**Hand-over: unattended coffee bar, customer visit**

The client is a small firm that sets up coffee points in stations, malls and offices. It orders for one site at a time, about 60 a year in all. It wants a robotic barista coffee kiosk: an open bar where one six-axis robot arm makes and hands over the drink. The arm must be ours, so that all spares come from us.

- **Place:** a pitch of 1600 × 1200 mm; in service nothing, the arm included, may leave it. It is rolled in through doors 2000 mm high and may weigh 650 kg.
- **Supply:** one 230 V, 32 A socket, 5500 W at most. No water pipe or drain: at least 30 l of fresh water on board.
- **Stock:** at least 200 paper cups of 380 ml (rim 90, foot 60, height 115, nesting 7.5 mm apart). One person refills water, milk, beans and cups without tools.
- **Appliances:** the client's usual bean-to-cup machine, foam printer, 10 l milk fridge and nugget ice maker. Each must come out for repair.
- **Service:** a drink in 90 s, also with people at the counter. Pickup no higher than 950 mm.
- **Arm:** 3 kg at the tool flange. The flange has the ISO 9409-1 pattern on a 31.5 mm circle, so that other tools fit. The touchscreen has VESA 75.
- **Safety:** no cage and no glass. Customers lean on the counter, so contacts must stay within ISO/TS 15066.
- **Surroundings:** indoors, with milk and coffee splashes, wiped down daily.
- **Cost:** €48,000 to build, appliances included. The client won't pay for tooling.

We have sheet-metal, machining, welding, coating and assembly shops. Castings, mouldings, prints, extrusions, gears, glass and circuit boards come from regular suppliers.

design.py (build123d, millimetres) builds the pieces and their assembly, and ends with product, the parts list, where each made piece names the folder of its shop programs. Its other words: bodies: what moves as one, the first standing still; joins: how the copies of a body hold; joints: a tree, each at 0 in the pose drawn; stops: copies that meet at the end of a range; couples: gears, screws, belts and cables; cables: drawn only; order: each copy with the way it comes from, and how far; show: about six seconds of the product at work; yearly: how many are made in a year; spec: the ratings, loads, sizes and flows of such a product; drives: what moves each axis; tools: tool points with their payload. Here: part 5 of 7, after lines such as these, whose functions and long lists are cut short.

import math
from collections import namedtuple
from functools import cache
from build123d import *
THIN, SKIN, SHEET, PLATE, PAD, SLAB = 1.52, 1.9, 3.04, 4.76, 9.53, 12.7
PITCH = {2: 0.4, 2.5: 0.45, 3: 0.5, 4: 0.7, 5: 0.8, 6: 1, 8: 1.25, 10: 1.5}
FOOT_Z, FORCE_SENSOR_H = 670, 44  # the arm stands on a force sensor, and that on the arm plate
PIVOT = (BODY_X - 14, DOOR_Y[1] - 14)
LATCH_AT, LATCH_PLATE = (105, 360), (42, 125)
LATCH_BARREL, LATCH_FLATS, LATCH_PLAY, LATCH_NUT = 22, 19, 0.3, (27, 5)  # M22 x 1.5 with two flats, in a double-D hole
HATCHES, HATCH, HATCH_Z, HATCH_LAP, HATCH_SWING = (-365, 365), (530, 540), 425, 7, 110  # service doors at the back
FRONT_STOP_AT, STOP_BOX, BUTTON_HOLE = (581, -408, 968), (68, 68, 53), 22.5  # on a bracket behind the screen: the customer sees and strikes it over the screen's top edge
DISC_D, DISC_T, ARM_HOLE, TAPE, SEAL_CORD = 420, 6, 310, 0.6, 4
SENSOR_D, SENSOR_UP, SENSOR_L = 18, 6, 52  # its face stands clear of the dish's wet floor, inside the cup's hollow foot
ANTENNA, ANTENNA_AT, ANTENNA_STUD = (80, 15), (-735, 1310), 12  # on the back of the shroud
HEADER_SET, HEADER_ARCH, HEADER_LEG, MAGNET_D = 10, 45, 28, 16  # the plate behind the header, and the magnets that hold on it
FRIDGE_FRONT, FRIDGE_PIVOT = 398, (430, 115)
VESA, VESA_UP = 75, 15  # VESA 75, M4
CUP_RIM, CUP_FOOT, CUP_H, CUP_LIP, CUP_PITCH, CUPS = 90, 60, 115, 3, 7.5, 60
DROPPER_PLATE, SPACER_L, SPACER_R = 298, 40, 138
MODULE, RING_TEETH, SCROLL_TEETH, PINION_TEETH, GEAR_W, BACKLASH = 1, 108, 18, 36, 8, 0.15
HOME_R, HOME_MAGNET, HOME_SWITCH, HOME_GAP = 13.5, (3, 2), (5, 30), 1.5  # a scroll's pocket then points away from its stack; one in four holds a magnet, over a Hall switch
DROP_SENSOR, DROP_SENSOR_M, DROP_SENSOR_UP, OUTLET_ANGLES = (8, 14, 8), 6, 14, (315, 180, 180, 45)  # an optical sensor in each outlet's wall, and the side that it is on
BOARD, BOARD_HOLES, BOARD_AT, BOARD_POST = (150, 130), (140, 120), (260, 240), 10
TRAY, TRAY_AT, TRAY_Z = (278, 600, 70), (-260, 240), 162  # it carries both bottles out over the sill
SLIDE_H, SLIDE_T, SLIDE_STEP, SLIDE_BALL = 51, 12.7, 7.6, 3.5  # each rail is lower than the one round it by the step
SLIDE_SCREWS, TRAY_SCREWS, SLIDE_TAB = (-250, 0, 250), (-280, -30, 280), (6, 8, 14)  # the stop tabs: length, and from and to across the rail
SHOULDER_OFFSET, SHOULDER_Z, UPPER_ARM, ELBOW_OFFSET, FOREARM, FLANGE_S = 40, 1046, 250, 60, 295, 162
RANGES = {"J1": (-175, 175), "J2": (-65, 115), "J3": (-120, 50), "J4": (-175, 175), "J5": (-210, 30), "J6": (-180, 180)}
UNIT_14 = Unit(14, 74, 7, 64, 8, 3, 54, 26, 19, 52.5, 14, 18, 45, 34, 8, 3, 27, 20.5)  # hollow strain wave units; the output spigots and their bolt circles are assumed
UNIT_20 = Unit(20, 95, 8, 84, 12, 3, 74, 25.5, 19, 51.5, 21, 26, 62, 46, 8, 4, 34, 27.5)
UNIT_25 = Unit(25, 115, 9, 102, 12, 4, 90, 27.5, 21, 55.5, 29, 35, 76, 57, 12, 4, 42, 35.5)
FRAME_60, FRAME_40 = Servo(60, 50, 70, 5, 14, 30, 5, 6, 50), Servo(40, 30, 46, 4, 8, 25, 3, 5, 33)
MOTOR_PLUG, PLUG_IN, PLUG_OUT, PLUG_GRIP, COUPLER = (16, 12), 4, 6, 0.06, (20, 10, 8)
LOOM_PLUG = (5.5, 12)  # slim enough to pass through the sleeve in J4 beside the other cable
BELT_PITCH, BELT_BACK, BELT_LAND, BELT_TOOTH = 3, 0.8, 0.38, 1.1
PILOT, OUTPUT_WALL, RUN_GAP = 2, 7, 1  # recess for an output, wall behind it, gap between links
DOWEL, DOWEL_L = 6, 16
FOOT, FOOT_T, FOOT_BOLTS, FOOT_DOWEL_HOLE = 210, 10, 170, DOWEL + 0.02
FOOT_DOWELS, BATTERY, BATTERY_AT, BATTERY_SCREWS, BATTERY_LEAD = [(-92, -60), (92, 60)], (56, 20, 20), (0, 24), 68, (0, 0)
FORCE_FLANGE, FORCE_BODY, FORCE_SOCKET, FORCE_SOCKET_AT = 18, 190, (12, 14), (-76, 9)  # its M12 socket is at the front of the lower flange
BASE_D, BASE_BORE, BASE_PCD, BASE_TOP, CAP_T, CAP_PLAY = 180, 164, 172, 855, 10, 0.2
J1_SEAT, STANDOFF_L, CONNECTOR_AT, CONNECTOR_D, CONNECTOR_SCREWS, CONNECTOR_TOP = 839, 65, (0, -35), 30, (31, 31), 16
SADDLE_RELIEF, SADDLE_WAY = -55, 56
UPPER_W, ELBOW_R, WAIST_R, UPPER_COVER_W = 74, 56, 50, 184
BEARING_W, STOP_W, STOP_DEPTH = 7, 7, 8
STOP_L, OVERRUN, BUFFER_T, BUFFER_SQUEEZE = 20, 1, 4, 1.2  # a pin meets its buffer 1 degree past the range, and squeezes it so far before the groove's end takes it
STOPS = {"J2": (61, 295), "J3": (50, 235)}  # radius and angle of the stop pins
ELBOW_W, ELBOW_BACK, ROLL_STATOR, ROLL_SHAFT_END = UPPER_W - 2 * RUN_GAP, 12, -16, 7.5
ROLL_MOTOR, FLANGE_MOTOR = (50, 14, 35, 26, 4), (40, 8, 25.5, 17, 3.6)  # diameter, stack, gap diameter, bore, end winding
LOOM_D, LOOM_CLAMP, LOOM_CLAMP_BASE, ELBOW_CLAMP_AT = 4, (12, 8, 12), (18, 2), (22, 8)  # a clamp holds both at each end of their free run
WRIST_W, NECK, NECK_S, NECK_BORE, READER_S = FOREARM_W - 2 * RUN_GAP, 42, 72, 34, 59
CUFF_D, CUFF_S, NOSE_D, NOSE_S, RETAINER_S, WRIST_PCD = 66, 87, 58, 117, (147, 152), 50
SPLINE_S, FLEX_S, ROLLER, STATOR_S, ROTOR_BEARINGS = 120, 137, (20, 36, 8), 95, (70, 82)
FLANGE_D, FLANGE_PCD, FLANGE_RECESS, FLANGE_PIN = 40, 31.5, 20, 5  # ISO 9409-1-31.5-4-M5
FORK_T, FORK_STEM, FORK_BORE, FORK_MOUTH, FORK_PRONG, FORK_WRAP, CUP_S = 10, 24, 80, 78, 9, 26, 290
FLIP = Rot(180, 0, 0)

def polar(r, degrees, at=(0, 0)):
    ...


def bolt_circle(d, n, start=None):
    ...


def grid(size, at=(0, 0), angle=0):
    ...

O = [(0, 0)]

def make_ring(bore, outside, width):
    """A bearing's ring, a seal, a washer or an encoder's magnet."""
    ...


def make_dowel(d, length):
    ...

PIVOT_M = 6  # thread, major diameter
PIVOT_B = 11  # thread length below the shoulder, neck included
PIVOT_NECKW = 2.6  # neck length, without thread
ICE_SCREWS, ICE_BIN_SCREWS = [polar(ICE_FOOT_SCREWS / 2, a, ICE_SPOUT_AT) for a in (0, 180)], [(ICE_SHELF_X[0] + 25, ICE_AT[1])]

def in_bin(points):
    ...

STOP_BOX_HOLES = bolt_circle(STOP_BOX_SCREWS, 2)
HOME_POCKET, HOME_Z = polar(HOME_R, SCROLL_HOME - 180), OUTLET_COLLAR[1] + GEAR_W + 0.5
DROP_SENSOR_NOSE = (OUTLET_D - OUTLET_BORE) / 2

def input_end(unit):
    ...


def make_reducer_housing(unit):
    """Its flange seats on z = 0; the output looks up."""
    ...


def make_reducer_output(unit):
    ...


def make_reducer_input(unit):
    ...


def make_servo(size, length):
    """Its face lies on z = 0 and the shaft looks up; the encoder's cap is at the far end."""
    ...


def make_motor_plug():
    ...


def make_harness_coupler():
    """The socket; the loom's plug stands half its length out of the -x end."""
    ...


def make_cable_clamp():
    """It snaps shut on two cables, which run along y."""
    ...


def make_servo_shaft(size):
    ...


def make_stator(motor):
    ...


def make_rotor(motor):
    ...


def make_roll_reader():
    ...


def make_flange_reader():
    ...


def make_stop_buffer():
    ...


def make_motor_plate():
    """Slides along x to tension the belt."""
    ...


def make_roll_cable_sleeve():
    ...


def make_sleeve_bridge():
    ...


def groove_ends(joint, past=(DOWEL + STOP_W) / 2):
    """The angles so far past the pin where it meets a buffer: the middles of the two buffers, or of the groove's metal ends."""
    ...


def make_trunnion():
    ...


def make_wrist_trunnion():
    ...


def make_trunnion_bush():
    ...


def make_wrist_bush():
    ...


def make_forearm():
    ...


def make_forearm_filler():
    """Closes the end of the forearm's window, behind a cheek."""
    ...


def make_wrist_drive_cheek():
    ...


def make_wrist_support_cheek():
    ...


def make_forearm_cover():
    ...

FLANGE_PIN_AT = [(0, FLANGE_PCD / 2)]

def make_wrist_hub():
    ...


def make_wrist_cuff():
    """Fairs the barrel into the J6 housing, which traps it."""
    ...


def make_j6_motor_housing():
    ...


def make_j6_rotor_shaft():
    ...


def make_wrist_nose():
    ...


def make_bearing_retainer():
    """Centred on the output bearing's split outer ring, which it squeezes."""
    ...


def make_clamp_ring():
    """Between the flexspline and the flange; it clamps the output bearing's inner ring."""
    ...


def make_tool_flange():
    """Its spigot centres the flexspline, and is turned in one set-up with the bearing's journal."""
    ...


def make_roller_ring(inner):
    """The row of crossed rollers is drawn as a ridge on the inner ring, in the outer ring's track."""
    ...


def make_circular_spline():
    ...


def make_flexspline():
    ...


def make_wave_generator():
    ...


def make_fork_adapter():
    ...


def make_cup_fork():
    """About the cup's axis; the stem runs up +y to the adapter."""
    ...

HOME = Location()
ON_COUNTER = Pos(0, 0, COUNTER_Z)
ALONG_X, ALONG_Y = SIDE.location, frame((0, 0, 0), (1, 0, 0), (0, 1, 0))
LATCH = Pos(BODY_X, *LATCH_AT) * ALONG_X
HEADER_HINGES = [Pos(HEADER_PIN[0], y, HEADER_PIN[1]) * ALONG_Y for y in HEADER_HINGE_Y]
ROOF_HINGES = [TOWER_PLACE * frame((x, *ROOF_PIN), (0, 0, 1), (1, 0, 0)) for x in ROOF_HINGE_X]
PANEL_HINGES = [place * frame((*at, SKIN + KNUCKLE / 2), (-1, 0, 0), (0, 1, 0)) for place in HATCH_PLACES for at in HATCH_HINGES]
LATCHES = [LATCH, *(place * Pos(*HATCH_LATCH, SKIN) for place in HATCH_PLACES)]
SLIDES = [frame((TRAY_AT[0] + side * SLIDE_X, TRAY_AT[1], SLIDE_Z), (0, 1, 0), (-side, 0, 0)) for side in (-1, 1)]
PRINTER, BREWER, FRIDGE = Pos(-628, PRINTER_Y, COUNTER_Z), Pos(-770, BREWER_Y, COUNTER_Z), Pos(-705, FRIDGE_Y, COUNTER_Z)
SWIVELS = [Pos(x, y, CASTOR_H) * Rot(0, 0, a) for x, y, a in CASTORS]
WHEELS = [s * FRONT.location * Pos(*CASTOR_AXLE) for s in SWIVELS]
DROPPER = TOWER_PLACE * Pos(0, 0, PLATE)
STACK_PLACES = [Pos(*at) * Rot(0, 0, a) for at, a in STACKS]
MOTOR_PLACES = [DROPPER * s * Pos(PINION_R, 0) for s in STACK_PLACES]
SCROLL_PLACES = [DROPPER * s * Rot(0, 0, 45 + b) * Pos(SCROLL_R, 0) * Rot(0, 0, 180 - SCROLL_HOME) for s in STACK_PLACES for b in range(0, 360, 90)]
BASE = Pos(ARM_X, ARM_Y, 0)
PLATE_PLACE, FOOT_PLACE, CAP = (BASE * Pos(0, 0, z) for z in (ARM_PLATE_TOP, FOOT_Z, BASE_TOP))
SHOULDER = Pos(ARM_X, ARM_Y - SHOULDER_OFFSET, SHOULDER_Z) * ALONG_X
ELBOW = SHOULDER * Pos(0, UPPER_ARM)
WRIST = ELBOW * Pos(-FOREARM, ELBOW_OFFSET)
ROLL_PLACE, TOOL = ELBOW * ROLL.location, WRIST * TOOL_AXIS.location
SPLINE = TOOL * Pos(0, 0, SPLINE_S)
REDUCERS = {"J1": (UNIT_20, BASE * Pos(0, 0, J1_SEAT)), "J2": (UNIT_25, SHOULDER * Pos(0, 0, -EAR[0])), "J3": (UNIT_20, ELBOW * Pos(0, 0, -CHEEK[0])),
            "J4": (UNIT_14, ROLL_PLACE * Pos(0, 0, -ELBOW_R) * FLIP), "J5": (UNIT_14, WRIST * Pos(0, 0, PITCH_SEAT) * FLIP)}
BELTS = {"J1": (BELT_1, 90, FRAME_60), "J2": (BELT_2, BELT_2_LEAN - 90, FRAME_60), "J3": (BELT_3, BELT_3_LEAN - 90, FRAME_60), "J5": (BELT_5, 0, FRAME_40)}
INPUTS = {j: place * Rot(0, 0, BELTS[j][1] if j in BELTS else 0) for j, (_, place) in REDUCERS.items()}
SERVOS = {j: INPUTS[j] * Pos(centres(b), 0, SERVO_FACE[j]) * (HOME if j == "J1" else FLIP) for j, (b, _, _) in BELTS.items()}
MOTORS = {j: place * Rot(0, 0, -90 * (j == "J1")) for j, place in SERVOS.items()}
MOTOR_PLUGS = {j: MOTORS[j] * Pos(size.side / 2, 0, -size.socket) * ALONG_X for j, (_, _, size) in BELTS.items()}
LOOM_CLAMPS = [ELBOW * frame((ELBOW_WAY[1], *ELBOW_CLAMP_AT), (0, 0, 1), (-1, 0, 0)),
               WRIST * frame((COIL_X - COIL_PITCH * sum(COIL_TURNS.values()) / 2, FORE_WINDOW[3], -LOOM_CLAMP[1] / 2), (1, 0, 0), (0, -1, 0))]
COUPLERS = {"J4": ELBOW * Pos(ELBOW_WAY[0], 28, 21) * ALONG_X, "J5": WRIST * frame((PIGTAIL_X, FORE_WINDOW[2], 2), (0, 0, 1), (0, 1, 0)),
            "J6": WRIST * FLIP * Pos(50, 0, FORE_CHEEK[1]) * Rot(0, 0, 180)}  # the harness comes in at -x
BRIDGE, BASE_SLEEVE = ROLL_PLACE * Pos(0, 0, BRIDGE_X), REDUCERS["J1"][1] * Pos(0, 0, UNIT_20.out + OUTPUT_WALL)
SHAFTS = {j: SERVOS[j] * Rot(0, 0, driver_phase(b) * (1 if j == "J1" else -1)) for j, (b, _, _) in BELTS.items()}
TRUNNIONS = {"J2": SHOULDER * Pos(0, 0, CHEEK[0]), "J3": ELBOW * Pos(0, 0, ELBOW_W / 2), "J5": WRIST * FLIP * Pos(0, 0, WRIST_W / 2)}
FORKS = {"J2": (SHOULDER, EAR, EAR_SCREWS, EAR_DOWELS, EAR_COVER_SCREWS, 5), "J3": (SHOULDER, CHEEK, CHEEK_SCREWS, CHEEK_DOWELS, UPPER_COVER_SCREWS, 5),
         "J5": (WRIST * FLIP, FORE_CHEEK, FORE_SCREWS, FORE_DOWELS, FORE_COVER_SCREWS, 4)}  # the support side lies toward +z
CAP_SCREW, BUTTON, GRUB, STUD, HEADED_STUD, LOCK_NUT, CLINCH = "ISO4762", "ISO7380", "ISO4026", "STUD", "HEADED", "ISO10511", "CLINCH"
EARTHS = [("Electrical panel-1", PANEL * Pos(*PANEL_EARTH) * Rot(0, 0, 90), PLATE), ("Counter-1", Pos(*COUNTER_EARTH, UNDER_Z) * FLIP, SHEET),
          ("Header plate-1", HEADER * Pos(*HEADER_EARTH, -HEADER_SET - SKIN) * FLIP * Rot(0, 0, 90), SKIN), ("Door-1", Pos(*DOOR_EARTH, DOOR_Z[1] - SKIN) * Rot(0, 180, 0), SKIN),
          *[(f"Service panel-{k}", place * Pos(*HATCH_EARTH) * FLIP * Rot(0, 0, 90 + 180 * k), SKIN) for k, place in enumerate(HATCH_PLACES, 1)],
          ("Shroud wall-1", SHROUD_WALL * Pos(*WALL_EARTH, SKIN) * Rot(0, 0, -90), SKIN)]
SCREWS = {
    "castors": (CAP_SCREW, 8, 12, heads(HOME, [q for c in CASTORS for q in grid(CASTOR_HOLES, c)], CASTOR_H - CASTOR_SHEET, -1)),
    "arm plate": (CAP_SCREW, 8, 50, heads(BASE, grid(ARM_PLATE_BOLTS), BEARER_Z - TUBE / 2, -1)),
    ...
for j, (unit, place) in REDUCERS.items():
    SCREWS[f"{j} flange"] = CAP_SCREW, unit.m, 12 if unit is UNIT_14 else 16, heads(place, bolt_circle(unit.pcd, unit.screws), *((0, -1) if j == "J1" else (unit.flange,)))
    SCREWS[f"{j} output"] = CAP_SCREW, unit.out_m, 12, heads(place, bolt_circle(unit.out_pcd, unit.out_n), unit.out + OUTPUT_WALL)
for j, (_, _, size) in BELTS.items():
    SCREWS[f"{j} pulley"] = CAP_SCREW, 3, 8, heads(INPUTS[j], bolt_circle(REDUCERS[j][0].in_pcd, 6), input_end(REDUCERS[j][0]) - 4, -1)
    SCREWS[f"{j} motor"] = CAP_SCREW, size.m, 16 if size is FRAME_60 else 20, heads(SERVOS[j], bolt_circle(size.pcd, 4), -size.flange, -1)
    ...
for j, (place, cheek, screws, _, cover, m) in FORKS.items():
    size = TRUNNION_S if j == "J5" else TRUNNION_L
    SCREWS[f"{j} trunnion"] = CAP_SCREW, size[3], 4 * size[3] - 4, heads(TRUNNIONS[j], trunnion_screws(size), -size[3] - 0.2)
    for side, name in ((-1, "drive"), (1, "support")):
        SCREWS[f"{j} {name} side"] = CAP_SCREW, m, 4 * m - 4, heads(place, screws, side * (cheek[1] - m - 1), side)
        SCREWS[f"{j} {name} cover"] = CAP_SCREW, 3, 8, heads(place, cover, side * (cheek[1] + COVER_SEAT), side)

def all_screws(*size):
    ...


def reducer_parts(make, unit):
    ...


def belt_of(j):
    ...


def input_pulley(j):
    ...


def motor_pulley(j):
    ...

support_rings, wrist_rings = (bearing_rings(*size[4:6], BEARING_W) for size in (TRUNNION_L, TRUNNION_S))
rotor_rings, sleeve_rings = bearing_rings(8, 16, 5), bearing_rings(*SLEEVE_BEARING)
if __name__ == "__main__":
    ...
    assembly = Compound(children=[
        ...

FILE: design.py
        ROLL_PLACE * Pos(0, 0, ROLL_STATOR) * make_rotor(ROLL_MOTOR),  # J4 rotor-1
        ROLL_PLACE * Pos(0, 0, ROLL_SHAFT_END - 4.5) * make_ring(ROLL_MOTOR[3], 38, 4.5),  # J4 encoder ring-1
        ROLL_PLACE * Pos(0, 0, ELBOW_BACK) * make_roll_reader(),  # J4 encoder reader-1
        REDUCERS["J4"][1] * Pos(0, 0, UNIT_14.out + OUTPUT_WALL) * make_roll_cable_sleeve(),  # Roll cable sleeve-1
        BRIDGE * make_sleeve_bridge(),  # Sleeve bridge-1
        BRIDGE * Pos(0, 0, 1) * sleeve_rings[0],  # Sleeve bearing inner ring-1
        BRIDGE * Pos(0, 0, 1) * sleeve_rings[1],  # Sleeve bearing outer ring-1
        WRIST * make_forearm(),  # Forearm-1
        *[WRIST * side * make_forearm_filler() for side in (HOME, FLIP)],  # Forearm filler
        WRIST * make_wrist_drive_cheek(),  # Wrist drive cheek-1
        WRIST * make_wrist_support_cheek(),  # Wrist support cheek-1
        *[WRIST * side * make_forearm_cover() for side in (HOME, FLIP)],  # Forearm cover
        WRIST * make_wrist_hub(),  # Wrist hub-1
        TOOL * make_wrist_cuff(),  # Wrist cuff-1
        TOOL * make_j6_motor_housing(),  # J6 motor housing-1
        TOOL * make_j6_rotor_shaft(),  # J6 rotor shaft-1
        TOOL * Pos(0, 0, STATOR_S) * make_stator(FLANGE_MOTOR),  # J6 stator-1
        TOOL * Pos(0, 0, STATOR_S) * make_rotor(FLANGE_MOTOR),  # J6 rotor-1
        TOOL * Pos(0, 0, 64) * make_ring(8, 14, 5),  # J6 encoder ring-1
        TOOL * Pos(0, 0, READER_S) * make_flange_reader(),  # J6 encoder reader-1
        *[TOOL * Pos(0, 0, s) * rotor_rings[0] for s in ROTOR_BEARINGS],  # Rotor bearing inner ring
        *[TOOL * Pos(0, 0, s) * rotor_rings[1] for s in ROTOR_BEARINGS],  # Rotor bearing outer ring
        SPLINE * make_circular_spline(),  # J6 circular spline-1
        SPLINE * make_flexspline(),  # J6 flexspline-1
        SPLINE * make_wave_generator(),  # J6 wave generator-1
        TOOL * make_wrist_nose(),  # Wrist nose-1
        TOOL * Pos(0, 0, RETAINER_S[0] - ROLLER[2]) * make_roller_ring(True),  # Crossed roller inner ring-1
        TOOL * Pos(0, 0, RETAINER_S[0] - ROLLER[2]) * make_roller_ring(False),  # Crossed roller outer ring-1
        TOOL * make_bearing_retainer(),  # Bearing retainer-1
        TOOL * Pos(0, 0, RETAINER_S[1] - 4) * make_ring(24, 32, 4),  # Flange seal-1
        TOOL * make_clamp_ring(),  # Clamp ring-1
        TOOL * make_tool_flange(),  # Tool flange-1
        TOOL * Pos(*FLANGE_PIN_AT[0], FLANGE_S - 6) * make_dowel(FLANGE_PIN, 12),  # Flange dowel-1
        TOOL * make_fork_adapter(),  # Fork adapter-1
        TOOL * Pos(0, 0, CUP_S) * Rot(-90, 0, 0) * make_cup_fork(),  # Cup fork-1
        *reducer_parts(make_reducer_housing, UNIT_14),  # Reducer 14 housing
        *reducer_parts(make_reducer_output, UNIT_14),  # Reducer 14 output
        *reducer_parts(make_reducer_input, UNIT_14),  # Reducer 14 input
        *reducer_parts(make_reducer_housing, UNIT_20),  # Reducer 20 housing
        *reducer_parts(make_reducer_output, UNIT_20),  # Reducer 20 output
        *reducer_parts(make_reducer_input, UNIT_20),  # Reducer 20 input
        *reducer_parts(make_reducer_housing, UNIT_25),  # Reducer 25 housing
        *reducer_parts(make_reducer_output, UNIT_25),  # Reducer 25 output
        *reducer_parts(make_reducer_input, UNIT_25),  # Reducer 25 input
        MOTORS["J1"] * make_servo(FRAME_60, 90),  # J1 motor-1
        MOTORS["J2"] * make_servo(FRAME_60, 120),  # J2 motor-1
        MOTORS["J3"] * make_servo(FRAME_60, 100),  # J3 motor-1
        MOTORS["J5"] * make_servo(FRAME_40, 68),  # J5 motor-1
        SHAFTS["J1"] * make_servo_shaft(FRAME_60),  # J1 motor shaft-1
        SHAFTS["J2"] * make_servo_shaft(FRAME_60),  # J2 motor shaft-1
        SHAFTS["J3"] * make_servo_shaft(FRAME_60),  # J3 motor shaft-1
        SHAFTS["J5"] * make_servo_shaft(FRAME_40),  # J5 motor shaft-1
        *[place * make_motor_plug() for place in MOTOR_PLUGS.values()],  # Motor plug
        *[place * make_harness_coupler() for place in COUPLERS.values()],  # Harness connector
        *[place * Pos(-COUPLER[0] / 2, 0, COUPLER[2] / 2) * ALONG_X * make_dowel(*LOOM_PLUG) for place in COUPLERS.values()],  # Harness plug
        *[place * make_cable_clamp() for place in LOOM_CLAMPS],  # Cable clamp
        *[SERVOS[j] * make_motor_plate() for j in ("J1", "J2", "J3")],  # Motor plate
        input_pulley("J1"),  # Input pulley 44-1
        input_pulley("J3"),  # Input pulley 48-1
        input_pulley("J2"),  # Input pulley 60-1
        input_pulley("J5"),  # Input pulley 36-1
        motor_pulley("J1"),  # Motor pulley 36-1
        motor_pulley("J3"),  # Motor pulley 40-1
        motor_pulley("J2"),  # Motor pulley 60-1
        motor_pulley("J5"),  # Motor pulley 30-1
        belt_of("J1"),  # J1 belt-1
        belt_of("J2"),  # J2 belt-1
        belt_of("J3"),  # J3 belt-1
        belt_of("J5"),  # J5 belt-1
        *[TRUNNIONS[j] * make_trunnion() for j in STOPS],  # Trunnion
        TRUNNIONS["J5"] * make_wrist_trunnion(),  # Wrist trunnion-1
        *[TRUNNIONS[j] * make_trunnion_bush() for j in STOPS],  # Trunnion bush
        TRUNNIONS["J5"] * make_wrist_bush(),  # Wrist bush-1
        *[TRUNNIONS[j] * Pos(0, 0, RUN_GAP) * support_rings[0] for j in STOPS],  # Support bearing inner ring
        *[TRUNNIONS[j] * Pos(0, 0, RUN_GAP) * support_rings[1] for j in STOPS],  # Support bearing outer ring
        TRUNNIONS["J5"] * Pos(0, 0, RUN_GAP) * wrist_rings[0],  # Wrist bearing inner ring-1
        TRUNNIONS["J5"] * Pos(0, 0, RUN_GAP) * wrist_rings[1],  # Wrist bearing outer ring-1
        *[TRUNNIONS[j] * Pos(*polar(*STOPS[j]), RUN_GAP - STOP_DEPTH) * make_dowel(DOWEL, STOP_L) for j in STOPS],  # Stop pin
        *[TRUNNIONS[j] * Pos(*polar(STOPS[j][0], a), -BUFFER_T) * make_stop_buffer() for j in STOPS for a in groove_ends(j)],  # Stop buffer
        *[place * Pos(*at, side * cheek[0] - DOWEL_L / 2) * make_dowel(DOWEL, DOWEL_L) for place, cheek, _, dowels, _, _ in FORKS.values() for side in (-1, 1) for at in dowels],  # Dowel
        *[place * Pos(*at, -DOWEL_L / 2) * make_dowel(DOWEL, DOWEL_L) for place in (PLATE_PLACE, FOOT_PLACE) for at in FOOT_DOWELS],  # Dowel

        *all_screws(CAP_SCREW, 2.5, 6),  # Cap screw M2.5x6
        *all_screws(CAP_SCREW, 2, 12),  # Cap screw M2x12
        *all_screws(CAP_SCREW, 2.5, 10),  # Cap screw M2.5x10
        *all_screws(CAP_SCREW, 3, 8),  # Cap screw M3x8
        *all_screws(CAP_SCREW, 3, 12),  # Cap screw M3x12
        *all_screws(CAP_SCREW, 3, 16),  # Cap screw M3x16
        *all_screws(CAP_SCREW, 3, 35),  # Cap screw M3x35
        *all_screws(CAP_SCREW, 3, 40),  # Cap screw M3x40
        *all_screws(CAP_SCREW, 4, 10),  # Cap screw M4x10 with thread lock
        *all_screws(CAP_SCREW, 4, 12),  # Cap screw M4x12
        *all_screws(CAP_SCREW, 4, 16),  # Cap screw M4x16
        *all_screws(CAP_SCREW, 4, 20),  # Cap screw M4x20
        *all_screws(CAP_SCREW, 5, 10),  # Cap screw M5x10 with thread lock
        *all_screws(CAP_SCREW, 5, 16),  # Cap screw M5x16
        *all_screws(CAP_SCREW, 6, 16),  # Cap screw M6x16
        *all_screws(CAP_SCREW, 8, 12),  # Cap screw M8x12
        *all_screws(CAP_SCREW, 8, 50),  # Cap screw M8x50
        *all_screws(CAP_SCREW, 10, 30),  # Cap screw M10x30
        *all_screws(BUTTON, 3, 8),  # Button screw M3x8
        *all_screws(BUTTON, 4, 8),  # Button screw M4x8
        *all_screws(BUTTON, 4, 6),  # Button screw M4x6
        *all_screws(BUTTON, 4, 10),  # Button screw M4x10
        *all_screws(BUTTON, 4, 16),  # Button screw M4x16
        *all_screws(BUTTON, 4, 35),  # Button screw M4x35
        *all_screws(STUD, 4, 10),  # Clinch stud M4x10
        *all_screws(STUD, 5, 15),  # Clinch stud M5x15
        *all_screws(HEADED_STUD, 5, 20),  # Clinch stud M5x20
        *all_screws(CLINCH, 4, 0),  # Clinch nut M4
        *all_screws(CLINCH, 6, 0),  # Clinch nut M6
        *all_screws(LOCK_NUT, 4, 0),  # Lock nut M4
        *all_screws(LOCK_NUT, 5, 0),  # Lock nut M5
        *all_screws(LOCK_NUT, 6, 0),  # Lock nut M6
        *all_screws(GRUB, 3, 5),  # Set screw M3x5
    ])


# ================================================================ product
def one(*names):
    return [f"{name}-1" for name in names]


def some(name, last, first=1):
    return [f"{name}-{k}" for k in range(first, last + 1)]


def point(place, *at):
    return [round(v, 3) for v in (place * Pos(*at)).position] if at else [round(v, 3) for v in place.position]


def direction(place):
    return [round(v, 6) for v in place.z_axis.direction]


def screw_name(kind, m, length):
    title = {CAP_SCREW: "Cap screw", BUTTON: "Button screw", GRUB: "Set screw", STUD: "Clinch stud", HEADED_STUD: "Clinch stud", LOCK_NUT: "Lock nut", CLINCH: "Clinch nut"}[kind]
    return f"{title} M{m}x{length}".removesuffix("x0") + (" with thread lock" if kind == CAP_SCREW and m in (4, 5) and length == 10 else "")


def screws_of(*sets):
    names, counts = {}, {}
    for key, (*size, places) in SCREWS.items():
        name = screw_name(*size)
        names[key] = some(name, counts.get(name, 0) + len(places), counts.get(name, 0) + 1)
        counts[name] = counts.get(name, 0) + len(places)
    return [copy for key in sets for copy in names.get(key, [])]


def made(material, finish, *names):
    return {name: {"folder": name.lower().replace(" ", "_"), "material": material, "finish": finish} for name in names}


def bought(title, *parts):
    """The pieces of one bought unit: name, material, finish, grams and threads."""
    return {name: {"bought": title, "material": material, "finish": finish, "grams": grams, **({"threads": threads[0]} if threads else {})} for name, material, finish, grams, *threads in parts}


def threads(points, m, z0, z1, male=False, pitch=None):
    return [{"male": male, "d": m, "pitch": pitch or PITCH[m], "from": [x, y, z0], "to": [x, y, z1]} for x, y in points]


def standoff(name, m, length, stud):
    return bought(f"male-female hexagon standoff M{m} x {length} + {stud}", (name, "steel", "zinc steel", round(length * m * m / 50), threads(O, m, 0, -stud, True) + threads(O, m, length, length - 2.4 * m)))


def reducer(unit, ratio, torque, grams):
    name, low = f"Reducer {unit.size}", input_end(unit)
    return bought(f"strain wave reducer, size {unit.size}, {ratio} to 1, {torque} N m, hollow shaft, spigot output on crossed rollers", (f"{name} housing", "alloy steel", "grey steel", grams[0]),
                  (f"{name} output", "bearing steel", "bright steel", grams[1], threads(bolt_circle(unit.out_pcd, unit.out_n), unit.out_m, unit.out, unit.out - 6)),
                  (f"{name} input", "alloy steel", "bright steel", grams[2], threads(bolt_circle(unit.in_pcd, 6), 3, low, low + 5)))


def servo(j, rating, grams):
    size = BELTS[j][2]
    return bought(f"AC servo motor, {size.side} frame, {rating}, 3000 rpm, 17 bit multi-turn absolute encoder",
                  (f"{j} motor", "aluminium", "black paint", grams[0]), (f"{j} motor shaft", "steel", "bright steel", grams[1]))


def bearing(title, name, grams):
    return bought(title, (f"{name} inner ring", "bearing steel", "bright steel", grams[0]), (f"{name} outer ring", "bearing steel", "bright steel", grams[1]))


def hinge_leaves(title, name, grams):
    return bought(title, (f"{name} base", "stainless steel", "stainless steel", grams), (f"{name} leaf", "stainless steel", "stainless steel", 17))


WHITE, GLOW, ALUMINIUM, ACETAL = "#f4f5f6 paint", "#c4efff plastic", "aluminium 6061-T6", "acetal (POM)"
TOWER_SHELLS = ("Left tower shell", "Right tower shell")
PIECES = {
    **made("mild steel S235", WHITE, "Long rail", "Cross rail", "Floor bearer", "Post", "Arm bearer", "Castor pad", "Left deck plate", "Right deck plate", "Arm plate", "Pivot bracket", "Door stop", "Pedestal foot", "Wall tab"),
    **made("stainless steel 304", WHITE, "Floor pan", "Partition", "Counter"),
    **made("stainless steel 304", "stainless steel", "Motor plate", "Ice spout", "Ice spout foot", "Slide bracket", "Bottle tray", "Tray end"),
    **made("brass C360", "brass", "Dropper pinion"),
    **made("steel DC01", WHITE, "Electrical panel", "Front skin", "Rear skin", "Upper fascia", "Rear fascia", "Lower fascia", "Upper lip", "Side lip", "Lower lip", "Door", "Service panel",
           "Shroud", "Shroud edge", "Shroud wall", "Header plate", "Ice shelf", "Printer bracket", "Screen stand", "Stop bracket",
           "Pedestal wall", "Pedestal throat", "Pedestal deck", "Pedestal strut", *TOWER_SHELLS, "Tower roof", "Tower foot"),
    **made("acrylic", "clear", "Tower window", "Cup tube"),
    **made("acrylic", "black plastic", "Header"),
    **made("acrylic", "#eafaff plastic", "Lit disc", "Seal collar", "Hopper surround"),
    **made("aluminium 5052-H32", "aluminium", "Dropper base", "Dropper top", "Belt guard"),
    **made(ACETAL, "#5aa7d6 plastic", "Cup outlet"),
    **made(ACETAL, "white plastic", "Pickup dish", "Ring gear", "Tube socket"),
    **made("PA12", "white plastic", "Scroll", "Base cable sleeve", "Roll cable sleeve", "Sleeve bridge", "Trunnion bush", "Wrist bush"),
    **made("PA12", WHITE, "Left shoulder cover", "Right shoulder cover", "Left upper arm cover", "Right upper arm cover", "Elbow hood", "Forearm cover", "Forearm filler", "Wrist cuff"),
    **made(ALUMINIUM, WHITE, "Base tube", "Base cap", "Saddle", "Drive ear", "Support ear", "Upper arm", "Drive cheek", "Support cheek", "Elbow housing", "Forearm", "Wrist drive cheek",
           "Wrist support cheek", "Wrist hub", "J6 motor housing", "Wrist nose", "Bearing retainer", "Fork adapter", "Cup fork"),
    **made(ALUMINIUM, "aluminium", "Arm foot", "Trunnion", "Wrist trunnion", "J4 rotor shaft"),
    **made("stainless steel 303", "stainless steel", "J6 rotor shaft", "Clamp ring", "Tool flange"),
    **made("FR4", "green", "IO board"),

    **bought("heavy-duty swivel castor with side brake, 65 x 38 PU, plate 98 x 72, 250 kg", ("Castor plate", "zinc steel", "zinc steel", 300), ("Castor fork", "zinc steel", "zinc steel", 380), ("Castor wheel", "PA6", "black plastic", 170)),
    **bought("shoulder screw 8 x 10, M6, ISO 7379, 12.9", ("Pivot screw", "alloy steel 12.9", "blackened steel", 11.1, threads(O, PIVOT_M, -PIVOT_NECKW, -PIVOT_B, True))),
    "Pivot washer": {"bought": "NYLON M8"},

    **bought("quarter-turn cam latch with key lock, recessed plate 42 x 125 and double-D barrel M22 x 1.5", ("Latch body", "zinc", "grey steel", 120, threads(O, LATCH_BARREL, 0, -12, True, 1.5)),
             ("Latch nut", "zinc steel", "zinc steel", 10, threads(O, LATCH_BARREL, -SKIN, -SKIN - LATCH_NUT[1], False, 1.5)), ("Latch knob", "zinc", "chrome", 24, threads(O, 4, -14.8, -6)),
             ("Latch cam", "zinc steel", "zinc steel", 36), ("Panel latch cam", "zinc steel", "zinc steel", 36)),
    **bought("coded magnetic safety switch 24 V, two NC channels, assured on at 8 mm", ("Door switch", "PBT", "red plastic", 20)),
    **bought("coded actuator magnet 24 x 14 x 8", ("Door magnet", "PBT", "black plastic", 10)),
    **bought(f"stainless ball-bearing drawer slide {SLIDE_H} x {TRAY[1]}, full extension, hold-in detent, 68 kg a pair", ("Slide cabinet rail", "stainless steel", "stainless steel", 480), ("Slide middle rail", "stainless steel", "stainless steel", 430),
             ("Slide drawer rail", "stainless steel", "stainless steel", 340, threads([(x, 0) for x in TRAY_SCREWS], 4, SLIDE_T, 6.2))),
    **hinge_leaves(f"offset hinge 60 x 40 with a stop at {HATCH_SWING} degrees", "Panel hinge", 42),
    **hinge_leaves("torque hinge 60 x 40, 0.5 N m", "Header hinge", 28), **hinge_leaves("torque hinge 60 x 40, 2.5 N m", "Roof hinge", 28),
    **bought(f"pot magnet {MAGNET_D} x {HEADER_SET}, tapped M4, 15 N", ("Header magnet", "steel", "nickel", 13, threads(O, 4, 0, -7))),
    **bought("rubber grommet 40, for a 3 mm panel", ("Counter grommet", "rubber EPDM", "white rubber", 5)),
    **bought("rubber grommet 56, for a 3 mm panel", ("Ice hose grommet", "rubber EPDM", "white rubber", 8)),
    **bought("rubber grommet 40, for a 1.5 mm panel", ("Partition grommet", "rubber EPDM", "black rubber", 5)),
    **bought("rubber grommet 7.5, for a 2 mm panel", ("Skin grommet", "rubber EPDM", "white rubber", 0.4)),
    **bought("rubber grommet 7.5, for a 5 mm panel", ("Dropper grommet", "rubber EPDM", "white rubber", 0.5)),
    **bought("double-sided foam tape 0.6, die-cut ring", ("Disc tape", "foam", "white plastic", 10)),
    **bought("double-sided foam tape 0.6, die-cut frame", ("Hopper tape", "foam", "white plastic", 6)),
    **bought("double-sided foam tape 0.6 x 12, 510 long", ("Window tape", "foam", "white plastic", 2)),
    **bought("bare ring terminal 6 mm2, M5", ("Earth lug", "copper, tinned", "tin", 2.2)),
    **bought("mains plug IEC 60309, 230 V 32 A, two poles and earth", ("Mains plug", "PA6 V0", "blue plastic", 190)),
    **bought("steel spacer sleeve 8.4 x 16 x 38", ("Bolt sleeve", "steel", "zinc steel", 43)),
    "Spring washer": {"bought": "DIN137 M5"}, "Header spring washer": {"bought": "DIN137 M4"},
    **bought(f"hollow O-ring {BASE_D} x {SEAL_CORD}, wall 0.6, 50 Shore A", ("Base seal", "silicone", "white rubber", 4)),  # drawn solid
    "Dish seal": {"bought": "ORING 20x2", "material": "silicone", "finish": "white rubber"},
    **bought("silicone-cased LED strip 24 V 20 W, 2.9 m", ("Upper light strip", "silicone", GLOW, 700)),
    **bought("silicone-cased LED strip 24 V 17 W, 2.5 m", ("Side light strip", "silicone", GLOW, 600)),
    **bought("silicone-cased LED strip 24 V 18 W, 2.6 m", ("Lower light strip", "silicone", GLOW, 520)),
    **bought("LED ring 260, 24 V 10 W", ("Disc light", "PC", GLOW, 70)),
    **bought("LED panel 280 round, 24 V 10 W", ("Tower light", "PC", "#8fd8f5 plastic", 300)),
    **bought("photoelectric sensor M18 x 1 with background suppression, range 2 to 30 mm, IP69K, 24 V, NPN, with lock nut", ("Cup sensor", "stainless steel", "stainless steel", 55, threads(O, SENSOR_D, -SHEET, 0, True, 1))),
    **bought("miniature photoelectric sensor M6 x 0.75, diffuse, range 50 mm, 24 V, NPN, with lock nut", ("Drop sensor", "zinc", "nickel", 6, threads(O, DROP_SENSOR_M, 0, -DROP_SENSOR_NOSE, True, 0.75))),
    **bought("Hall sensor M5 x 0.5, 24 V, NPN, with lock nut", ("Home sensor", "stainless steel", "stainless steel", 4, threads(O, HOME_SWITCH[0], -PLATE, HOME_Z - HOME_GAP, True, 0.5))),
    "Home magnet": {"bought": "MAGNET {}x{}".format(*HOME_MAGNET)},
    **bought("foam printer 230 V 75 W, Ethernet port", ("Foam printer", "ABS", "#e4e6ea plastic", 8000), ("Foam printer front", "ABS", "#101820 plastic", 400), ("Foam printer display", "glass", "#1d2a33 plastic", 150)),
    **bought("automatic bean-to-cup espresso machine 230 V 2900 W, with thermostat, thermal fuse and RS-232 remote port", ("Espresso machine", "ABS", "black plastic", 24000), ("Espresso machine head", "aluminium", "#8fa3bd paint", 3000),
             ("Espresso machine display", "glass", "black plastic", 400), ("Drip tray", "stainless steel", "stainless steel", 900)),
    **bought("lift-off bean hopper with lid and shut-off slide", ("Bean hopper", "SAN", "black plastic", 300)),
    **bought("milk fridge 10 l, 2 to 4 C, 230 V 65 W, with milk container", ("Milk fridge", "steel", "black paint", 12000), ("Milk fridge door", "steel", "black paint", 1000), ("Milk fridge window", "glass", "clear", 580),
             ("Milk fridge gasket", "rubber EPDM", "black rubber", 20), ("Milk container", "PP", "white plastic", 1000)),
    **bought("touchscreen 13.3 inch, 24 V 15 W, VESA 75", ("Touchscreen case", "aluminium", "black paint", 1300, threads(grid((VESA, VESA), (0, VESA_UP)), 4, 0, 7)),
             ("Touchscreen panel", "glass", "#bdbcd8 plastic", 110), ("Touchscreen gasket", "rubber EPDM", "black rubber", 8)),
    **bought("gear motor 25 mm, 24 V, 30 rpm, 0.25 N m, with encoder and suppression capacitors", ("Dropper gearmotor", "steel", "zinc steel", 85, threads(bolt_circle(17, 2, 90), 3, 0, -6)), ("Dropper gearmotor shaft", "steel", "bright steel", 3)),
    "Cup stack": {"bought": f"{CUPS} nested double-wall paper cups, 380 ml", "material": "card", "finish": "#ece8e0 paint", "grams": 16 * CUPS, "prop": True},
    **standoff("Dropper spacer", 4, SPACER_L, 10), **standoff("Motor standoff", 4, STANDOFF_L, 6), **standoff("Board standoff", 3, BOARD_POST, 6),
    **bought("top-hat rail 35 x 7.5, 440 long", ("DIN rail", "zinc steel", "zinc steel", 150)),
    **bought("rail terminal block 41 A, neutral and earth", ("Terminal block", "PA6 V0", "grey plastic", 140)),
    **bought("residual current device 230 V 40 A 30 mA, rail clip", ("Residual current device", "PA6 V0", "light grey plastic", 210)),
    **bought("circuit breaker 230 V C16, rail clip", ("Circuit breaker", "PA6 V0", "light grey plastic", 115)),
    **bought("contactor 230 V 18 A, three poles and a mirror contact, coil 24 V, rail clip", ("Contactor", "PA6 V0", "dark grey plastic", 480)),
    **bought("safety relay 24 V, two channels, manual reset, rail clip", ("Safety relay", "PA6 V0", "yellow plastic", 200)),
    **bought("power supply 230 V to 24 V 10 A 240 W, fused, rail clip", ("Power supply", "aluminium", "aluminium", 1000)),
    **bought("fanless computer 24 V 25 W, rail clip", ("Ordering computer", "aluminium", "dark grey paint", 1300)),
    **bought("mobile router 24 V 5 W, rail clip", ("Mobile router", "aluminium", "black paint", 300)),
    **bought("LTE puck antenna 80 x 15, M12 stud with nut, 3 m of low-loss coax with SMA plug", ("Antenna", "ASA", "white plastic", 90, threads(O, ANTENNA_STUD, 0, -14, True, 1)),
             ("Antenna nut", "brass", "nickel", 5, threads(O, ANTENNA_STUD, -SKIN, -SKIN - 5, False, 1))),
    **{k: v for amps in (1, 2, 3) for k, v in bought(f"two-level fuse terminal with a 5 x 20 fuse, {amps} A slow, rail clip", (f"Fuse terminal {amps} A", "PA6 V0", "black plastic", 25)).items()},
    **bought("fan 120 x 25, 24 V 3 W", ("Fan", "PBT", "black plastic", 160)),
    **bought("six-axis collaborative robot controller with servo drives, brake outputs, safe torque off and safe force, torque, speed and zone limits, PL d, 230 V 1200 W", ("Arm controller", "steel", "dark grey paint", 9000)),
    **bought("six-axis force and torque sensor for a robot's base, 2500 N and 400 N m, two channels, PL d, 24 V 3 W, keyed M12 plug",
             ("Base force sensor", "aluminium", "aluminium", 2800, [q for z in (0, FORCE_SENSOR_H - FORCE_FLANGE) for q in threads(grid((FOOT_BOLTS, FOOT_BOLTS)), 10, z, z + FORCE_FLANGE)])),
    **bought("emergency stop button 22 mm, two NC contacts", ("Stop button", "PA6", "red plastic", 40, threads(O, 22, 0, -14, True, 1)), ("Stop button contacts", "PA6 V0", "black plastic", 45, threads(O, 22, -SKIN, -16, False, 1))),
    **bought("emergency stop station, 40 mm head on a yellow box, IP66, two NC contacts", ("Front stop button", "PA6", "red plastic", 40, threads(O, 22, 0, -14, True, 1)),
             ("Front stop box", "PC V0", "yellow plastic", 140, threads(O, 22, STOP_BOX[2], STOP_BOX[2] - 16, False, 1) + threads(STOP_BOX_HOLES, 4, 0, 9))),
    **bought("push button 22 mm, one NO contact", ("Reset button", "PA6", "blue plastic", 15, threads(O, 22, 0, -14, True, 1)), ("Reset button contacts", "PA6 V0", "black plastic", 25, threads(O, 22, -SKIN, -16, False, 1))),
    **bought("lockable isolator switch 230 V 40 A", ("Isolator handle", "PA6", "black plastic", 50, threads(O, 22, 0, -14, True, 1)), ("Isolator switch", "PA6 V0", "grey plastic", 160, threads(O, 22, -SKIN, -16, False, 1))),
    **bought("cable gland M25 with lock nut", ("Cable gland", "PA6", "black plastic", 20, threads(O, 25, 0, -14, True, 1.5)), ("Cable gland nut", "PA6", "black plastic", 4, threads(O, 25, -SHEET, -SHEET - 6, False, 1.5))),
    **bought("water bottle 18.9 l, full", ("Water bottle", "PET", "#9cc8ee plastic", 19700)),
    **bought("waste water canister 20 l", ("Waste tank", "HDPE", "grey plastic", 1100)),
    **bought("suction lance 480 with foot valve, low-level float switch and quick coupling", ("Suction lance", "PP", "white plastic", 120)),
    **bought("canister cap with two hose ports, vent and high-level float switch", ("Tank level switch", "PP", "black plastic", 80)),
    **bought("water leak sensor 24 V, NPN, self-adhesive", ("Leak sensor", "ABS", "black plastic", 20)),
    **bought("nugget ice maker 230 V 450 W, extruding into a 25 mm delivery hose, with drain pump and RS-485 port", ("Ice maker", "stainless steel", "stainless steel", 36000)),
    **bought("remote ice dispenser 24 V 20 W: insulated 3 l bin, level sensor, dosing auger, shutter and melt drain", ("Ice dispenser", "stainless steel", "black paint", 4000, threads(in_bin(ICE_SCREWS + ICE_BIN_SCREWS), 4, 0, 12))),
    **bought("water pump 24 V 36 W with filter and rinse valve", ("Pump set", "PP", "blue plastic", 3200)),

    **reducer(UNIT_14, 80, 7.8, (483, 142, 74)), **reducer(UNIT_20, 100, 40, (930, 276, 120)), **reducer(UNIT_25, 100, 87, (1430, 420, 160)),
    **servo("J1", "220 V 400 W, 1.27 N m", (1050, 60)), **servo("J2", "220 V 400 W, 1.27 N m, 24 V spring brake 1.3 N m", (1420, 60)),
    **servo("J3", "220 V 200 W, 0.64 N m, 24 V spring brake 1.3 N m", (1110, 60)), **servo("J5", "48 V 100 W, 0.32 N m", (400, 18)),
    **bought("frameless torque motor 50 x 14, bore 26, 0.42 N m, 48 V", ("J4 stator", "electrical steel", "copper", 115), ("J4 rotor", "steel", "grey steel", 38)),
    **bought("frameless torque motor 40 x 8, bore 17, 0.1 N m, 24 V", ("J6 stator", "electrical steel", "copper", 52), ("J6 rotor", "steel", "grey steel", 14)),
    **bought("magnetic encoder ring 38 and reader board, absolute 18 bit, with battery-backed multi-turn counter", ("J4 encoder ring", "steel", "dark grey steel", 18), ("J4 encoder reader", "FR4", "green plastic", 6)),
    **bought("magnetic encoder ring 14 and reader board, absolute 17 bit, with battery-backed multi-turn counter", ("J6 encoder ring", "steel", "dark grey steel", 4), ("J6 encoder reader", "FR4", "green plastic", 2)),
    **bought("strain wave reducer set, cup type, size 11, 50 to 1, 3.5 N m, M3 hub screw", ("J6 circular spline", "alloy steel", "grey steel", 23), ("J6 flexspline", "alloy steel", "bright steel", 9),
             ("J6 wave generator", "bearing steel", "bright steel", 19, [{"male": False, "d": 3, "pitch": 0.5, "from": [0, -6.25, -6.6], "to": [0, -2.5, -6.6]}])),
    **bearing("BEARING 688", "Rotor bearing", (1.3, 2.5)), **bearing("BEARING 6805", "Wrist bearing", (8, 14)), **bearing("BEARING 6801", "Sleeve bearing", (2, 4)),
    **bearing("sealed ball bearing 6807, 35 x 47 x 7", "Support bearing", (11, 18)), **bearing("crossed roller bearing 20 x 36 x 8, split outer ring, 3.1 kN", "Crossed roller", (12, 28)),
    **{k: v for j, (b, _, _) in BELTS.items() for k, v in bought(f"timing belt HTD 3M, {b.width} wide, endless, {b.teeth * BELT_PITCH} long", (f"{j} belt", "rubber CR", "black rubber", round(b.teeth * b.width / 130))).items()},
    **{k: v for b, _, size in BELTS.values() for k, v in {
        **bought(f"timing pulley HTD 3M, {b.driven} teeth, {b.width} mm belt, bolt-on", (f"Input pulley {b.driven}", "aluminium", "aluminium", round(b.driven**2 * b.width / 900))),
        **bought(f"timing pulley HTD 3M, {b.driver} teeth, {b.width} mm belt, bore {size.shaft}, keyway", (f"Motor pulley {b.driver}", "aluminium", "aluminium", round(b.driver**2 * b.width / 450),
                 [{"male": False, "d": 3, "pitch": 0.5, "from": [0, -size.shaft / 2 - 5, -b.width / 2 - 4.7], "to": [0, -size.shaft / 2, -b.width / 2 - 4.7]}]))}.items()},
    **bought("circular connector with tapped square flange for rear mounting, keyed, 48 poles, 250 V 7 A, with its plug", ("Base connector", "aluminium", "dark grey paint", 130, threads(grid(CONNECTOR_SCREWS), 3, FOOT_T, CONNECTOR_TOP - 1))),
    **bought("encoder backup battery 3.6 V 2.6 Ah, in a screw-on case", ("Encoder battery", "ABS", "black plastic", 32)),
    **bought("keyed single-cable servo plug for power, brake and encoder, 250 V 5 A", ("Motor plug", "PBT", "black plastic", 3)),
    **bought("keyed micro circular socket, 12 poles, 3 A each, on an adhesive base", ("Harness connector", "PA6 V0", "black plastic", 2)),
    **bought("keyed micro circular plug 5.5, 12 poles, 3 A each", ("Harness plug", "PA6 V0", "black plastic", 0.6)),
    **bought(f"snap-shut cable clamp for two cables of {LOOM_D} mm, on an adhesive base", ("Cable clamp", "PA6 V0", "black plastic", 1)),
    **bought(f"ribbed hole plug {SADDLE_WAY}", ("Saddle plug", "LDPE", "white plastic", 5)),
    **bought("radial shaft seal 24 x 32 x 4", ("Flange seal", "rubber NBR", "black rubber", 2)),
    **bought("hardened dowel pin 6 m6 x 20, steel, ISO 8734", ("Stop pin", "hardened steel", "bright steel", 4.4)),
    **bought("polyurethane buffer 7 x 4, 90 Shore A", ("Stop buffer", "TPU", "black rubber", 0.2)),
    "Dowel": {"bought": f"ISO2338 {DOWEL}x{DOWEL_L}"}, "Flange dowel": {"bought": f"ISO2338 {FLANGE_PIN}x12"},
    **{screw_name(*row[:3]): {"bought": "{} M{}x{}".format(*row[:3]).removesuffix("x0")} for row in SCREWS.values()},
    **bought("self-clinching stud M5 x 20 with a raised head", (screw_name(HEADED_STUD, 5, 20), "steel", "zinc steel", 3.5, threads(O, 5, 3, 20, True))),
}
for name in TOWER_SHELLS:
    PIECES[name]["inside"] = "#bfe6f7 paint"
PIECES["Saddle plug"]["flexible"] = True

LINKS = ["cabinet", "turret", "upper arm", "elbow", "forearm", "wrist", "flange"]
AXES = {"J1": BASE * ON_COUNTER, "J2": SHOULDER, "J3": ELBOW, "J4": ROLL_PLACE * Pos(0, 0, -ELBOW_R), "J5": WRIST, "J6": TOOL * Pos(0, 0, RETAINER_S[0])}
RATIOS = {"J1": 100, "J2": 100, "J3": 100, "J4": 80, "J5": 80, "J6": 50}
NUMBER = {"J1": 1, "J2": 1, "J3": 2, "J4": 1, "J5": 2}  # which copy of its reducer a joint has


def unit_part(j, part):
    return f"Reducer {REDUCERS[j][0].size} {part}-{NUMBER[j]}"


def pulleys_of(j):
    belt = BELTS[j][0]
    return one(f"Motor pulley {belt.driver}", f"Input pulley {belt.driven}")


def plug_of(j):
    return f"Motor plug-{list(BELTS).index(j) + 1}"


def earth_point(k):
    copy = EARTHS[k - 1][0]
    return [f"Earth lug-{k}", f"Spring washer-{k}", *screws_of(f"{copy} stud", f"{copy} nut")]


def fixed_side(j):
    """What the link before a joint carries of its drive."""
    return [unit_part(j, "housing"), *([*one(f"{j} motor", f"{j} belt"), plug_of(j)] if j in BELTS else []),
            *screws_of(*[f"{j} {key}" for key in ("flange", "motor", "motor nuts", "plate", "drive side", "support side", "drive cover", "support cover")])]


def turning_side(j):
    return [unit_part(j, "output"), *screws_of(f"{j} output", f"{j} trunnion")]


BODIES = {
    "cabinet": one("Floor pan"),
    "turret": [*one("Saddle", "Saddle plug", "Drive ear", "Support ear", "Left shoulder cover", "Right shoulder cover", "Support bearing outer ring", "Stop pin"),
               *some("Base cable sleeve", 2), *screws_of("base sleeve"), "Motor plate-2", *some("Dowel", 4), *turning_side("J1"), *fixed_side("J2")],
    "upper arm": [*one("Upper arm", "Drive cheek", "Support cheek", "Left upper arm cover", "Right upper arm cover", "Trunnion", "Trunnion bush", "Support bearing inner ring"),
                  "Support bearing outer ring-2", "Stop pin-2", *some("Stop buffer", 2), "Motor plate-3", *some("Dowel", 8, 5), *turning_side("J2"), *fixed_side("J3")],
    "elbow": [*one("Elbow housing", "Elbow hood", "J4 stator", "J4 encoder reader", "Harness connector", "Harness plug", "Cable clamp", "Sleeve bridge", "Sleeve bearing outer ring"), "Trunnion-2", "Trunnion bush-2", *some("Stop buffer", 4, 3),
              "Support bearing inner ring-2", *screws_of("J4 reader", "hood"), *turning_side("J3"), *fixed_side("J4")],
    "forearm": [*one("Forearm", "Wrist drive cheek", "Wrist support cheek", "Roll cable sleeve", "Sleeve bearing inner ring", "Wrist bearing outer ring"), *some("Harness connector", 3, 2), *some("Harness plug", 3, 2),
                "Cable clamp-2", *some("Forearm filler", 2), *some("Forearm cover", 2), *some("Dowel", 12, 9), *turning_side("J4"), *fixed_side("J5")],
    "wrist": [*one("Wrist hub", "Wrist trunnion", "Wrist bush", "Wrist bearing inner ring", "Wrist cuff", "J6 motor housing", "J6 stator", "J6 encoder reader", "J6 circular spline", "Wrist nose", "Crossed roller outer ring",
                   "Bearing retainer", "Flange seal"), *some("Rotor bearing outer ring", 2), *screws_of("J6 reader", "neck", "nose", "circular spline"), *turning_side("J5")],
    "flange": [*one("Tool flange", "J6 flexspline", "Clamp ring", "Crossed roller inner ring", "Flange dowel", "Fork adapter", "Cup fork"), *screws_of("flexspline", "fork", "adapter")],
    **{f"{j} input": [unit_part(j, "input"), pulleys_of(j)[1], *screws_of(f"{j} pulley")] for j in BELTS},
    **{f"{j} motor": [f"{j} motor shaft-1", pulleys_of(j)[0], *screws_of(f"{j} hub")] for j in BELTS},
    "J4 input": [unit_part("J4", "input"), *one("J4 rotor shaft", "J4 rotor", "J4 encoder ring"), *screws_of("J4 rotor")],
    "J6 input": [*one("J6 rotor shaft", "J6 rotor", "J6 encoder ring", "J6 wave generator"), *some("Rotor bearing inner ring", 2), *screws_of("wave generator")],
    **{f"dropper {k}": [f"Dropper gearmotor shaft-{k}", f"Dropper pinion-{k}", screw] for k, screw in enumerate(screws_of("pinions"), 1)},
    **{f"ring {k}": [f"Ring gear-{k}"] for k in range(1, 5)},
    **{f"scroll {k}": [f"Scroll-{k}", *([f"Home magnet-{(k + 3) // 4}"] if k % 4 == 1 else [])] for k in range(1, 17)},
    **{f"swivel {k}": [f"Castor fork-{k}"] for k in range(1, 5)},
    **{f"wheel {k}": [f"Castor wheel-{k}"] for k in range(1, 5)},
    "door": [*one("Door", "Latch body", "Latch nut", "Door magnet"), *earth_point(4)],
    "latch": one("Latch knob", "Latch cam") + screws_of("latch 1"),
    **{f"service door {k}": [f"Service panel-{k}", *(f"{name}-{k + 1}" for name in ("Latch body", "Latch nut", "Door magnet")), *some("Panel hinge leaf", 2 * k, 2 * k - 1),
                              *screws_of(f"panel {k} nuts", f"panel {k} hinges"), *earth_point(4 + k)] for k in (1, 2)},
    **{f"service latch {k}": [f"Latch knob-{k + 1}", f"Panel latch cam-{k}", *screws_of(f"latch {k + 1}")] for k in (1, 2)},
    **{f"slide {k}": [f"Slide middle rail-{k}"] for k in (1, 2)},
    "bottle tray": [*one("Bottle tray"), *(copy for name in ("Slide drawer rail", "Tray end", "Water bottle", "Suction lance") for copy in some(name, 2)), *screws_of("tray side 1", "tray side 2")],
    "header": [*one("Header"), "Door magnet-4", *some("Header hinge leaf", 3), *some("Header magnet", 2), *some("Header spring washer", 2), *screws_of("header", "header hinges", "header nuts")],
    "fridge door": one("Milk fridge door", "Milk fridge window", "Milk fridge gasket"),
    "roof": [*one("Tower roof", "Tower light"), *some("Roof hinge leaf", 2), *screws_of("roof studs", "roof hinges")],
}


def hinge(name, on, place, moves=None, **more):
    return {"name": name, "type": "hinge", "on": on, "moves": moves or name, "at": point(place), "axis": direction(place), **more}


JOINTS = [
    *[hinge(j, LINKS[k], AXES[j], LINKS[k + 1], range=RANGES[j]) for k, j in enumerate(AXES)],
    *[hinge(f"{j} input", LINKS[k], INPUTS.get(j, TOOL * Pos(0, 0, ROTOR_BEARINGS[1]))) for k, j in enumerate(AXES)],
    *[hinge(f"{j} motor", LINKS[k], SERVOS[j]) for k, j in enumerate(AXES) if j in BELTS],
    *[hinge(f"dropper {k}", "cabinet", place) for k, place in enumerate(MOTOR_PLACES, 1)],
    *[hinge(f"ring {k}", "cabinet", DROPPER * place) for k, place in enumerate(STACK_PLACES, 1)],
    *[hinge(f"scroll {k}", "cabinet", place) for k, place in enumerate(SCROLL_PLACES, 1)],
    *[hinge(f"swivel {k}", "cabinet", place) for k, place in enumerate(SWIVELS, 1)],
    *[hinge(f"wheel {k}", f"swivel {k}", place) for k, place in enumerate(WHEELS, 1)],
    hinge("door", "cabinet", Pos(*PIVOT, LATCH_AT[1]), range=[0, 90], after={"latch": 90}),
    hinge("latch", "door", LATCH, range=[0, 90], holds_by=one("Latch knob", "Latch body")),
    *[hinge(f"service door {k}", "cabinet", PANEL_HINGES[2 * k - 1], range=[0, HATCH_SWING], after={f"service latch {k}": 90}) for k in (1, 2)],
    *[hinge(f"service latch {k}", f"service door {k}", LATCHES[k], range=[0, 90], holds_by=[f"Latch knob-{k + 1}", f"Latch body-{k + 1}"]) for k in (1, 2)],
    *[{**hinge(name, on, place * ALONG_X, range=[0, TRAY[1] / 2], after={"service latch 1": 90, "service door 1": HATCH_SWING, **first}), "type": "slide"}
      for name, on, place, first in (("slide 1", "cabinet", SLIDES[0], {}), ("slide 2", "cabinet", SLIDES[1], {"slide 1": TRAY[1] / 2}), ("bottle tray", "slide 1", SLIDES[0], {}))],
    hinge("header", "cabinet", HEADER_HINGES[1] * FLIP, range=[0, 90], holds_by=one("Header hinge leaf", "Header hinge base")),
    hinge("fridge door", "cabinet", FRIDGE * Pos(*FRIDGE_PIVOT, 20), range=[0, 90], after={"header": 90}),
    hinge("roof", "cabinet", ROOF_HINGES[0] * FLIP, range=[0, 90], holds_by=one("Roof hinge leaf", "Roof hinge base")),
]
COUPLES = [
    *[{"follows": f"{j} input", "drive": j, "ratio": -RATIOS[j], "between": [unit_part(j, "input"), unit_part(j, "output")], "unit": True} for j in REDUCERS],
    {"follows": "J6 input", "drive": "J6", "ratio": -RATIOS["J6"], "between": one("J6 wave generator", "J6 flexspline"), "unit": True},
    *[{"follows": f"{j} motor", "drive": f"{j} input", "between": pulleys_of(j), "belt": f"{j} belt-1"} for j in BELTS],
    *[{"follows": f"ring {k}", "drive": f"dropper {k}", "ratio": -PINION_TEETH / RING_TEETH, "between": [f"Ring gear-{k}", f"Dropper pinion-{k}"]} for k in range(1, 5)],
    *[{"follows": f"scroll {k}", "drive": f"ring {(k + 3) // 4}", "ratio": -RING_TEETH / SCROLL_TEETH, "between": [f"Scroll-{k}", f"Ring gear-{(k + 3) // 4}"]} for k in range(1, 17)],
]


def joined(how, first, *others):
    return [[first, other, how] for other in others]


CLINCHED = [("Floor pan-1", "pan studs"), ("Rear skin-1", "hatch nuts"), ("Left deck plate-1", "shroud nuts"), ("Shroud-1", "shroud studs"), ("Pedestal strut-1", "strut studs"), ("Screen stand-1", "stand studs"),
            ("Printer bracket-1", "bracket studs"), ("Stop bracket-1", "stop bracket studs"), ("Tower roof-1", "roof studs"), *[("Rear skin-1", f"switch {k} studs") for k in (1, 2, 3)], ("Header plate-1", "switch 4 studs"),
            *[(shell, f"shell {k} studs") for k, shell in enumerate(one(*TOWER_SHELLS), 1)], *[(f"Service panel-{k}", f"panel {k} nuts") for k in (1, 2)], *[(copy, f"{copy} stud") for copy, _, _ in EARTHS]]
JOINS = [
    *[q for sheet, key in CLINCHED for q in joined("press", sheet, *screws_of(key))],  # those in stainless sheet are of the hardened grade
    # frame: MIG fillets; sheets: TIG stitches, ground flush where they show; 309L filler where stainless meets mild steel
    # round the wet bay, pan, bottom rails and partition are welded tight, and make a tray of 24 l
    *joined("weld", "Floor pan-1", *some("Long rail", 2), *some("Cross rail", 4), *some("Floor bearer", 2), *some("Castor pad", 4), *one("Partition", "Door stop", "Front skin", "Rear skin")),
    *[q for side in (0, 1) for q in joined("weld", f"Long rail-{1 + side}", *some("Cross rail", 4), *some("Post", 4 + 4 * side, 1 + 4 * side))],
    *[q for side in (0, 1) for q in joined("weld", f"Long rail-{3 + side}", *some("Cross rail", 7, 5), *some("Post", 4 + 4 * side, 1 + 4 * side), *one("Left deck plate", "Right deck plate"))],
    *[q for first in one("Arm bearer", "Partition") for q in joined("weld", first, "Post-2", "Post-6")],
    *[q for first in ("Arm bearer-2", "Electrical panel-1") for q in joined("weld", first, "Post-3", "Post-7")],
    ["Partition-1", "Cross rail-2", "weld"], ["Left deck plate-1", "Cross rail-5", "weld"], ["Right deck plate-1", "Cross rail-7", "weld"],
    *joined("weld", "Front skin-1", "Long rail-3", *one("Rear skin", "Lower lip", "Lower fascia")),
    *joined("weld", "Rear skin-1", "Long rail-4", "Pivot bracket-1"),
    *joined("weld", *one("Lower fascia", "Lower lip")),
    *joined("weld", *one("Upper fascia", "Counter", "Rear fascia", "Upper lip", "Side lip")),
    *joined("weld", *one("Rear fascia", "Counter", "Side lip")),
    *joined("weld", *one("Shroud", "Ice shelf", "Header plate"), *some("Shroud edge", 2), *some("Wall tab", 5)), *joined("weld", "Bottle tray-1", *some("Tray end", 2)),
    *joined("weld", *one("Pedestal wall", "Pedestal throat", "Pedestal deck", "Pedestal foot", "Pedestal strut")),  # the foot from inside, before the throat goes in
    *joined("weld", *one(*TOWER_SHELLS)), *joined("weld", *one("Ice spout", "Ice spout foot")),
    *[q for shell in one(*TOWER_SHELLS) for q in joined("weld", shell, *some("Tower foot", 2))],
    # elastic silicone adhesive and foam tape
    *[[*one(a, b), "glue"] for a, b in (("Upper light strip", "Upper lip"), ("Side light strip", "Side lip"), ("Lower light strip", "Lower lip"), ("Disc light", "Lit disc"), ("Tower light", "Tower roof"))],
    *[q for tape in some("Window tape", 2) for q in joined("glue", tape, *one("Tower window", *TOWER_SHELLS))],
    *joined("glue", *one("Disc tape", "Counter", "Lit disc")), *joined("glue", *one("Hopper tape", "Shroud", "Hopper surround")),
    *joined("glue", "Forearm-1", *some("Forearm filler", 2)), [*one("Leak sensor", "Floor pan"), "glue"], [*one("Harness connector", "Elbow housing"), "glue"],
    ["Harness connector-2", "Forearm-1", "glue"], ["Harness connector-3", "Wrist support cheek-1", "glue"], [*one("Cable clamp", "Elbow housing"), "glue"], ["Cable clamp-2", "Forearm-1", "glue"],
    *[[magnet, door, "glue"] for magnet, door in zip(some("Door magnet", 4), ["Door-1", *some("Service panel", 2), "Header-1"])],
    [*one("Seal collar", "Lit disc"), "glue"],  # acrylic cement, after annealing
    *[[f"Home magnet-{k}", f"Scroll-{4 * k - 3}", "glue"] for k in range(1, 5)],
    # retaining compound between metals, epoxy for the sleeves, bushes and buffers
    *[[*one(a, b), "glue"] for a, b in (("J4 stator", "Elbow housing"), ("Roll cable sleeve", "Forearm"), ("Wrist bush", "Wrist trunnion"), ("Wrist bearing outer ring", "Wrist support cheek"))],
    *[q for j in ("J4", "J6") for q in joined("glue", *one(f"{j} rotor shaft", f"{j} rotor", f"{j} encoder ring"))],
    *joined("glue", *one("J6 motor housing", "J6 stator"), *some("Rotor bearing outer ring", 2)),
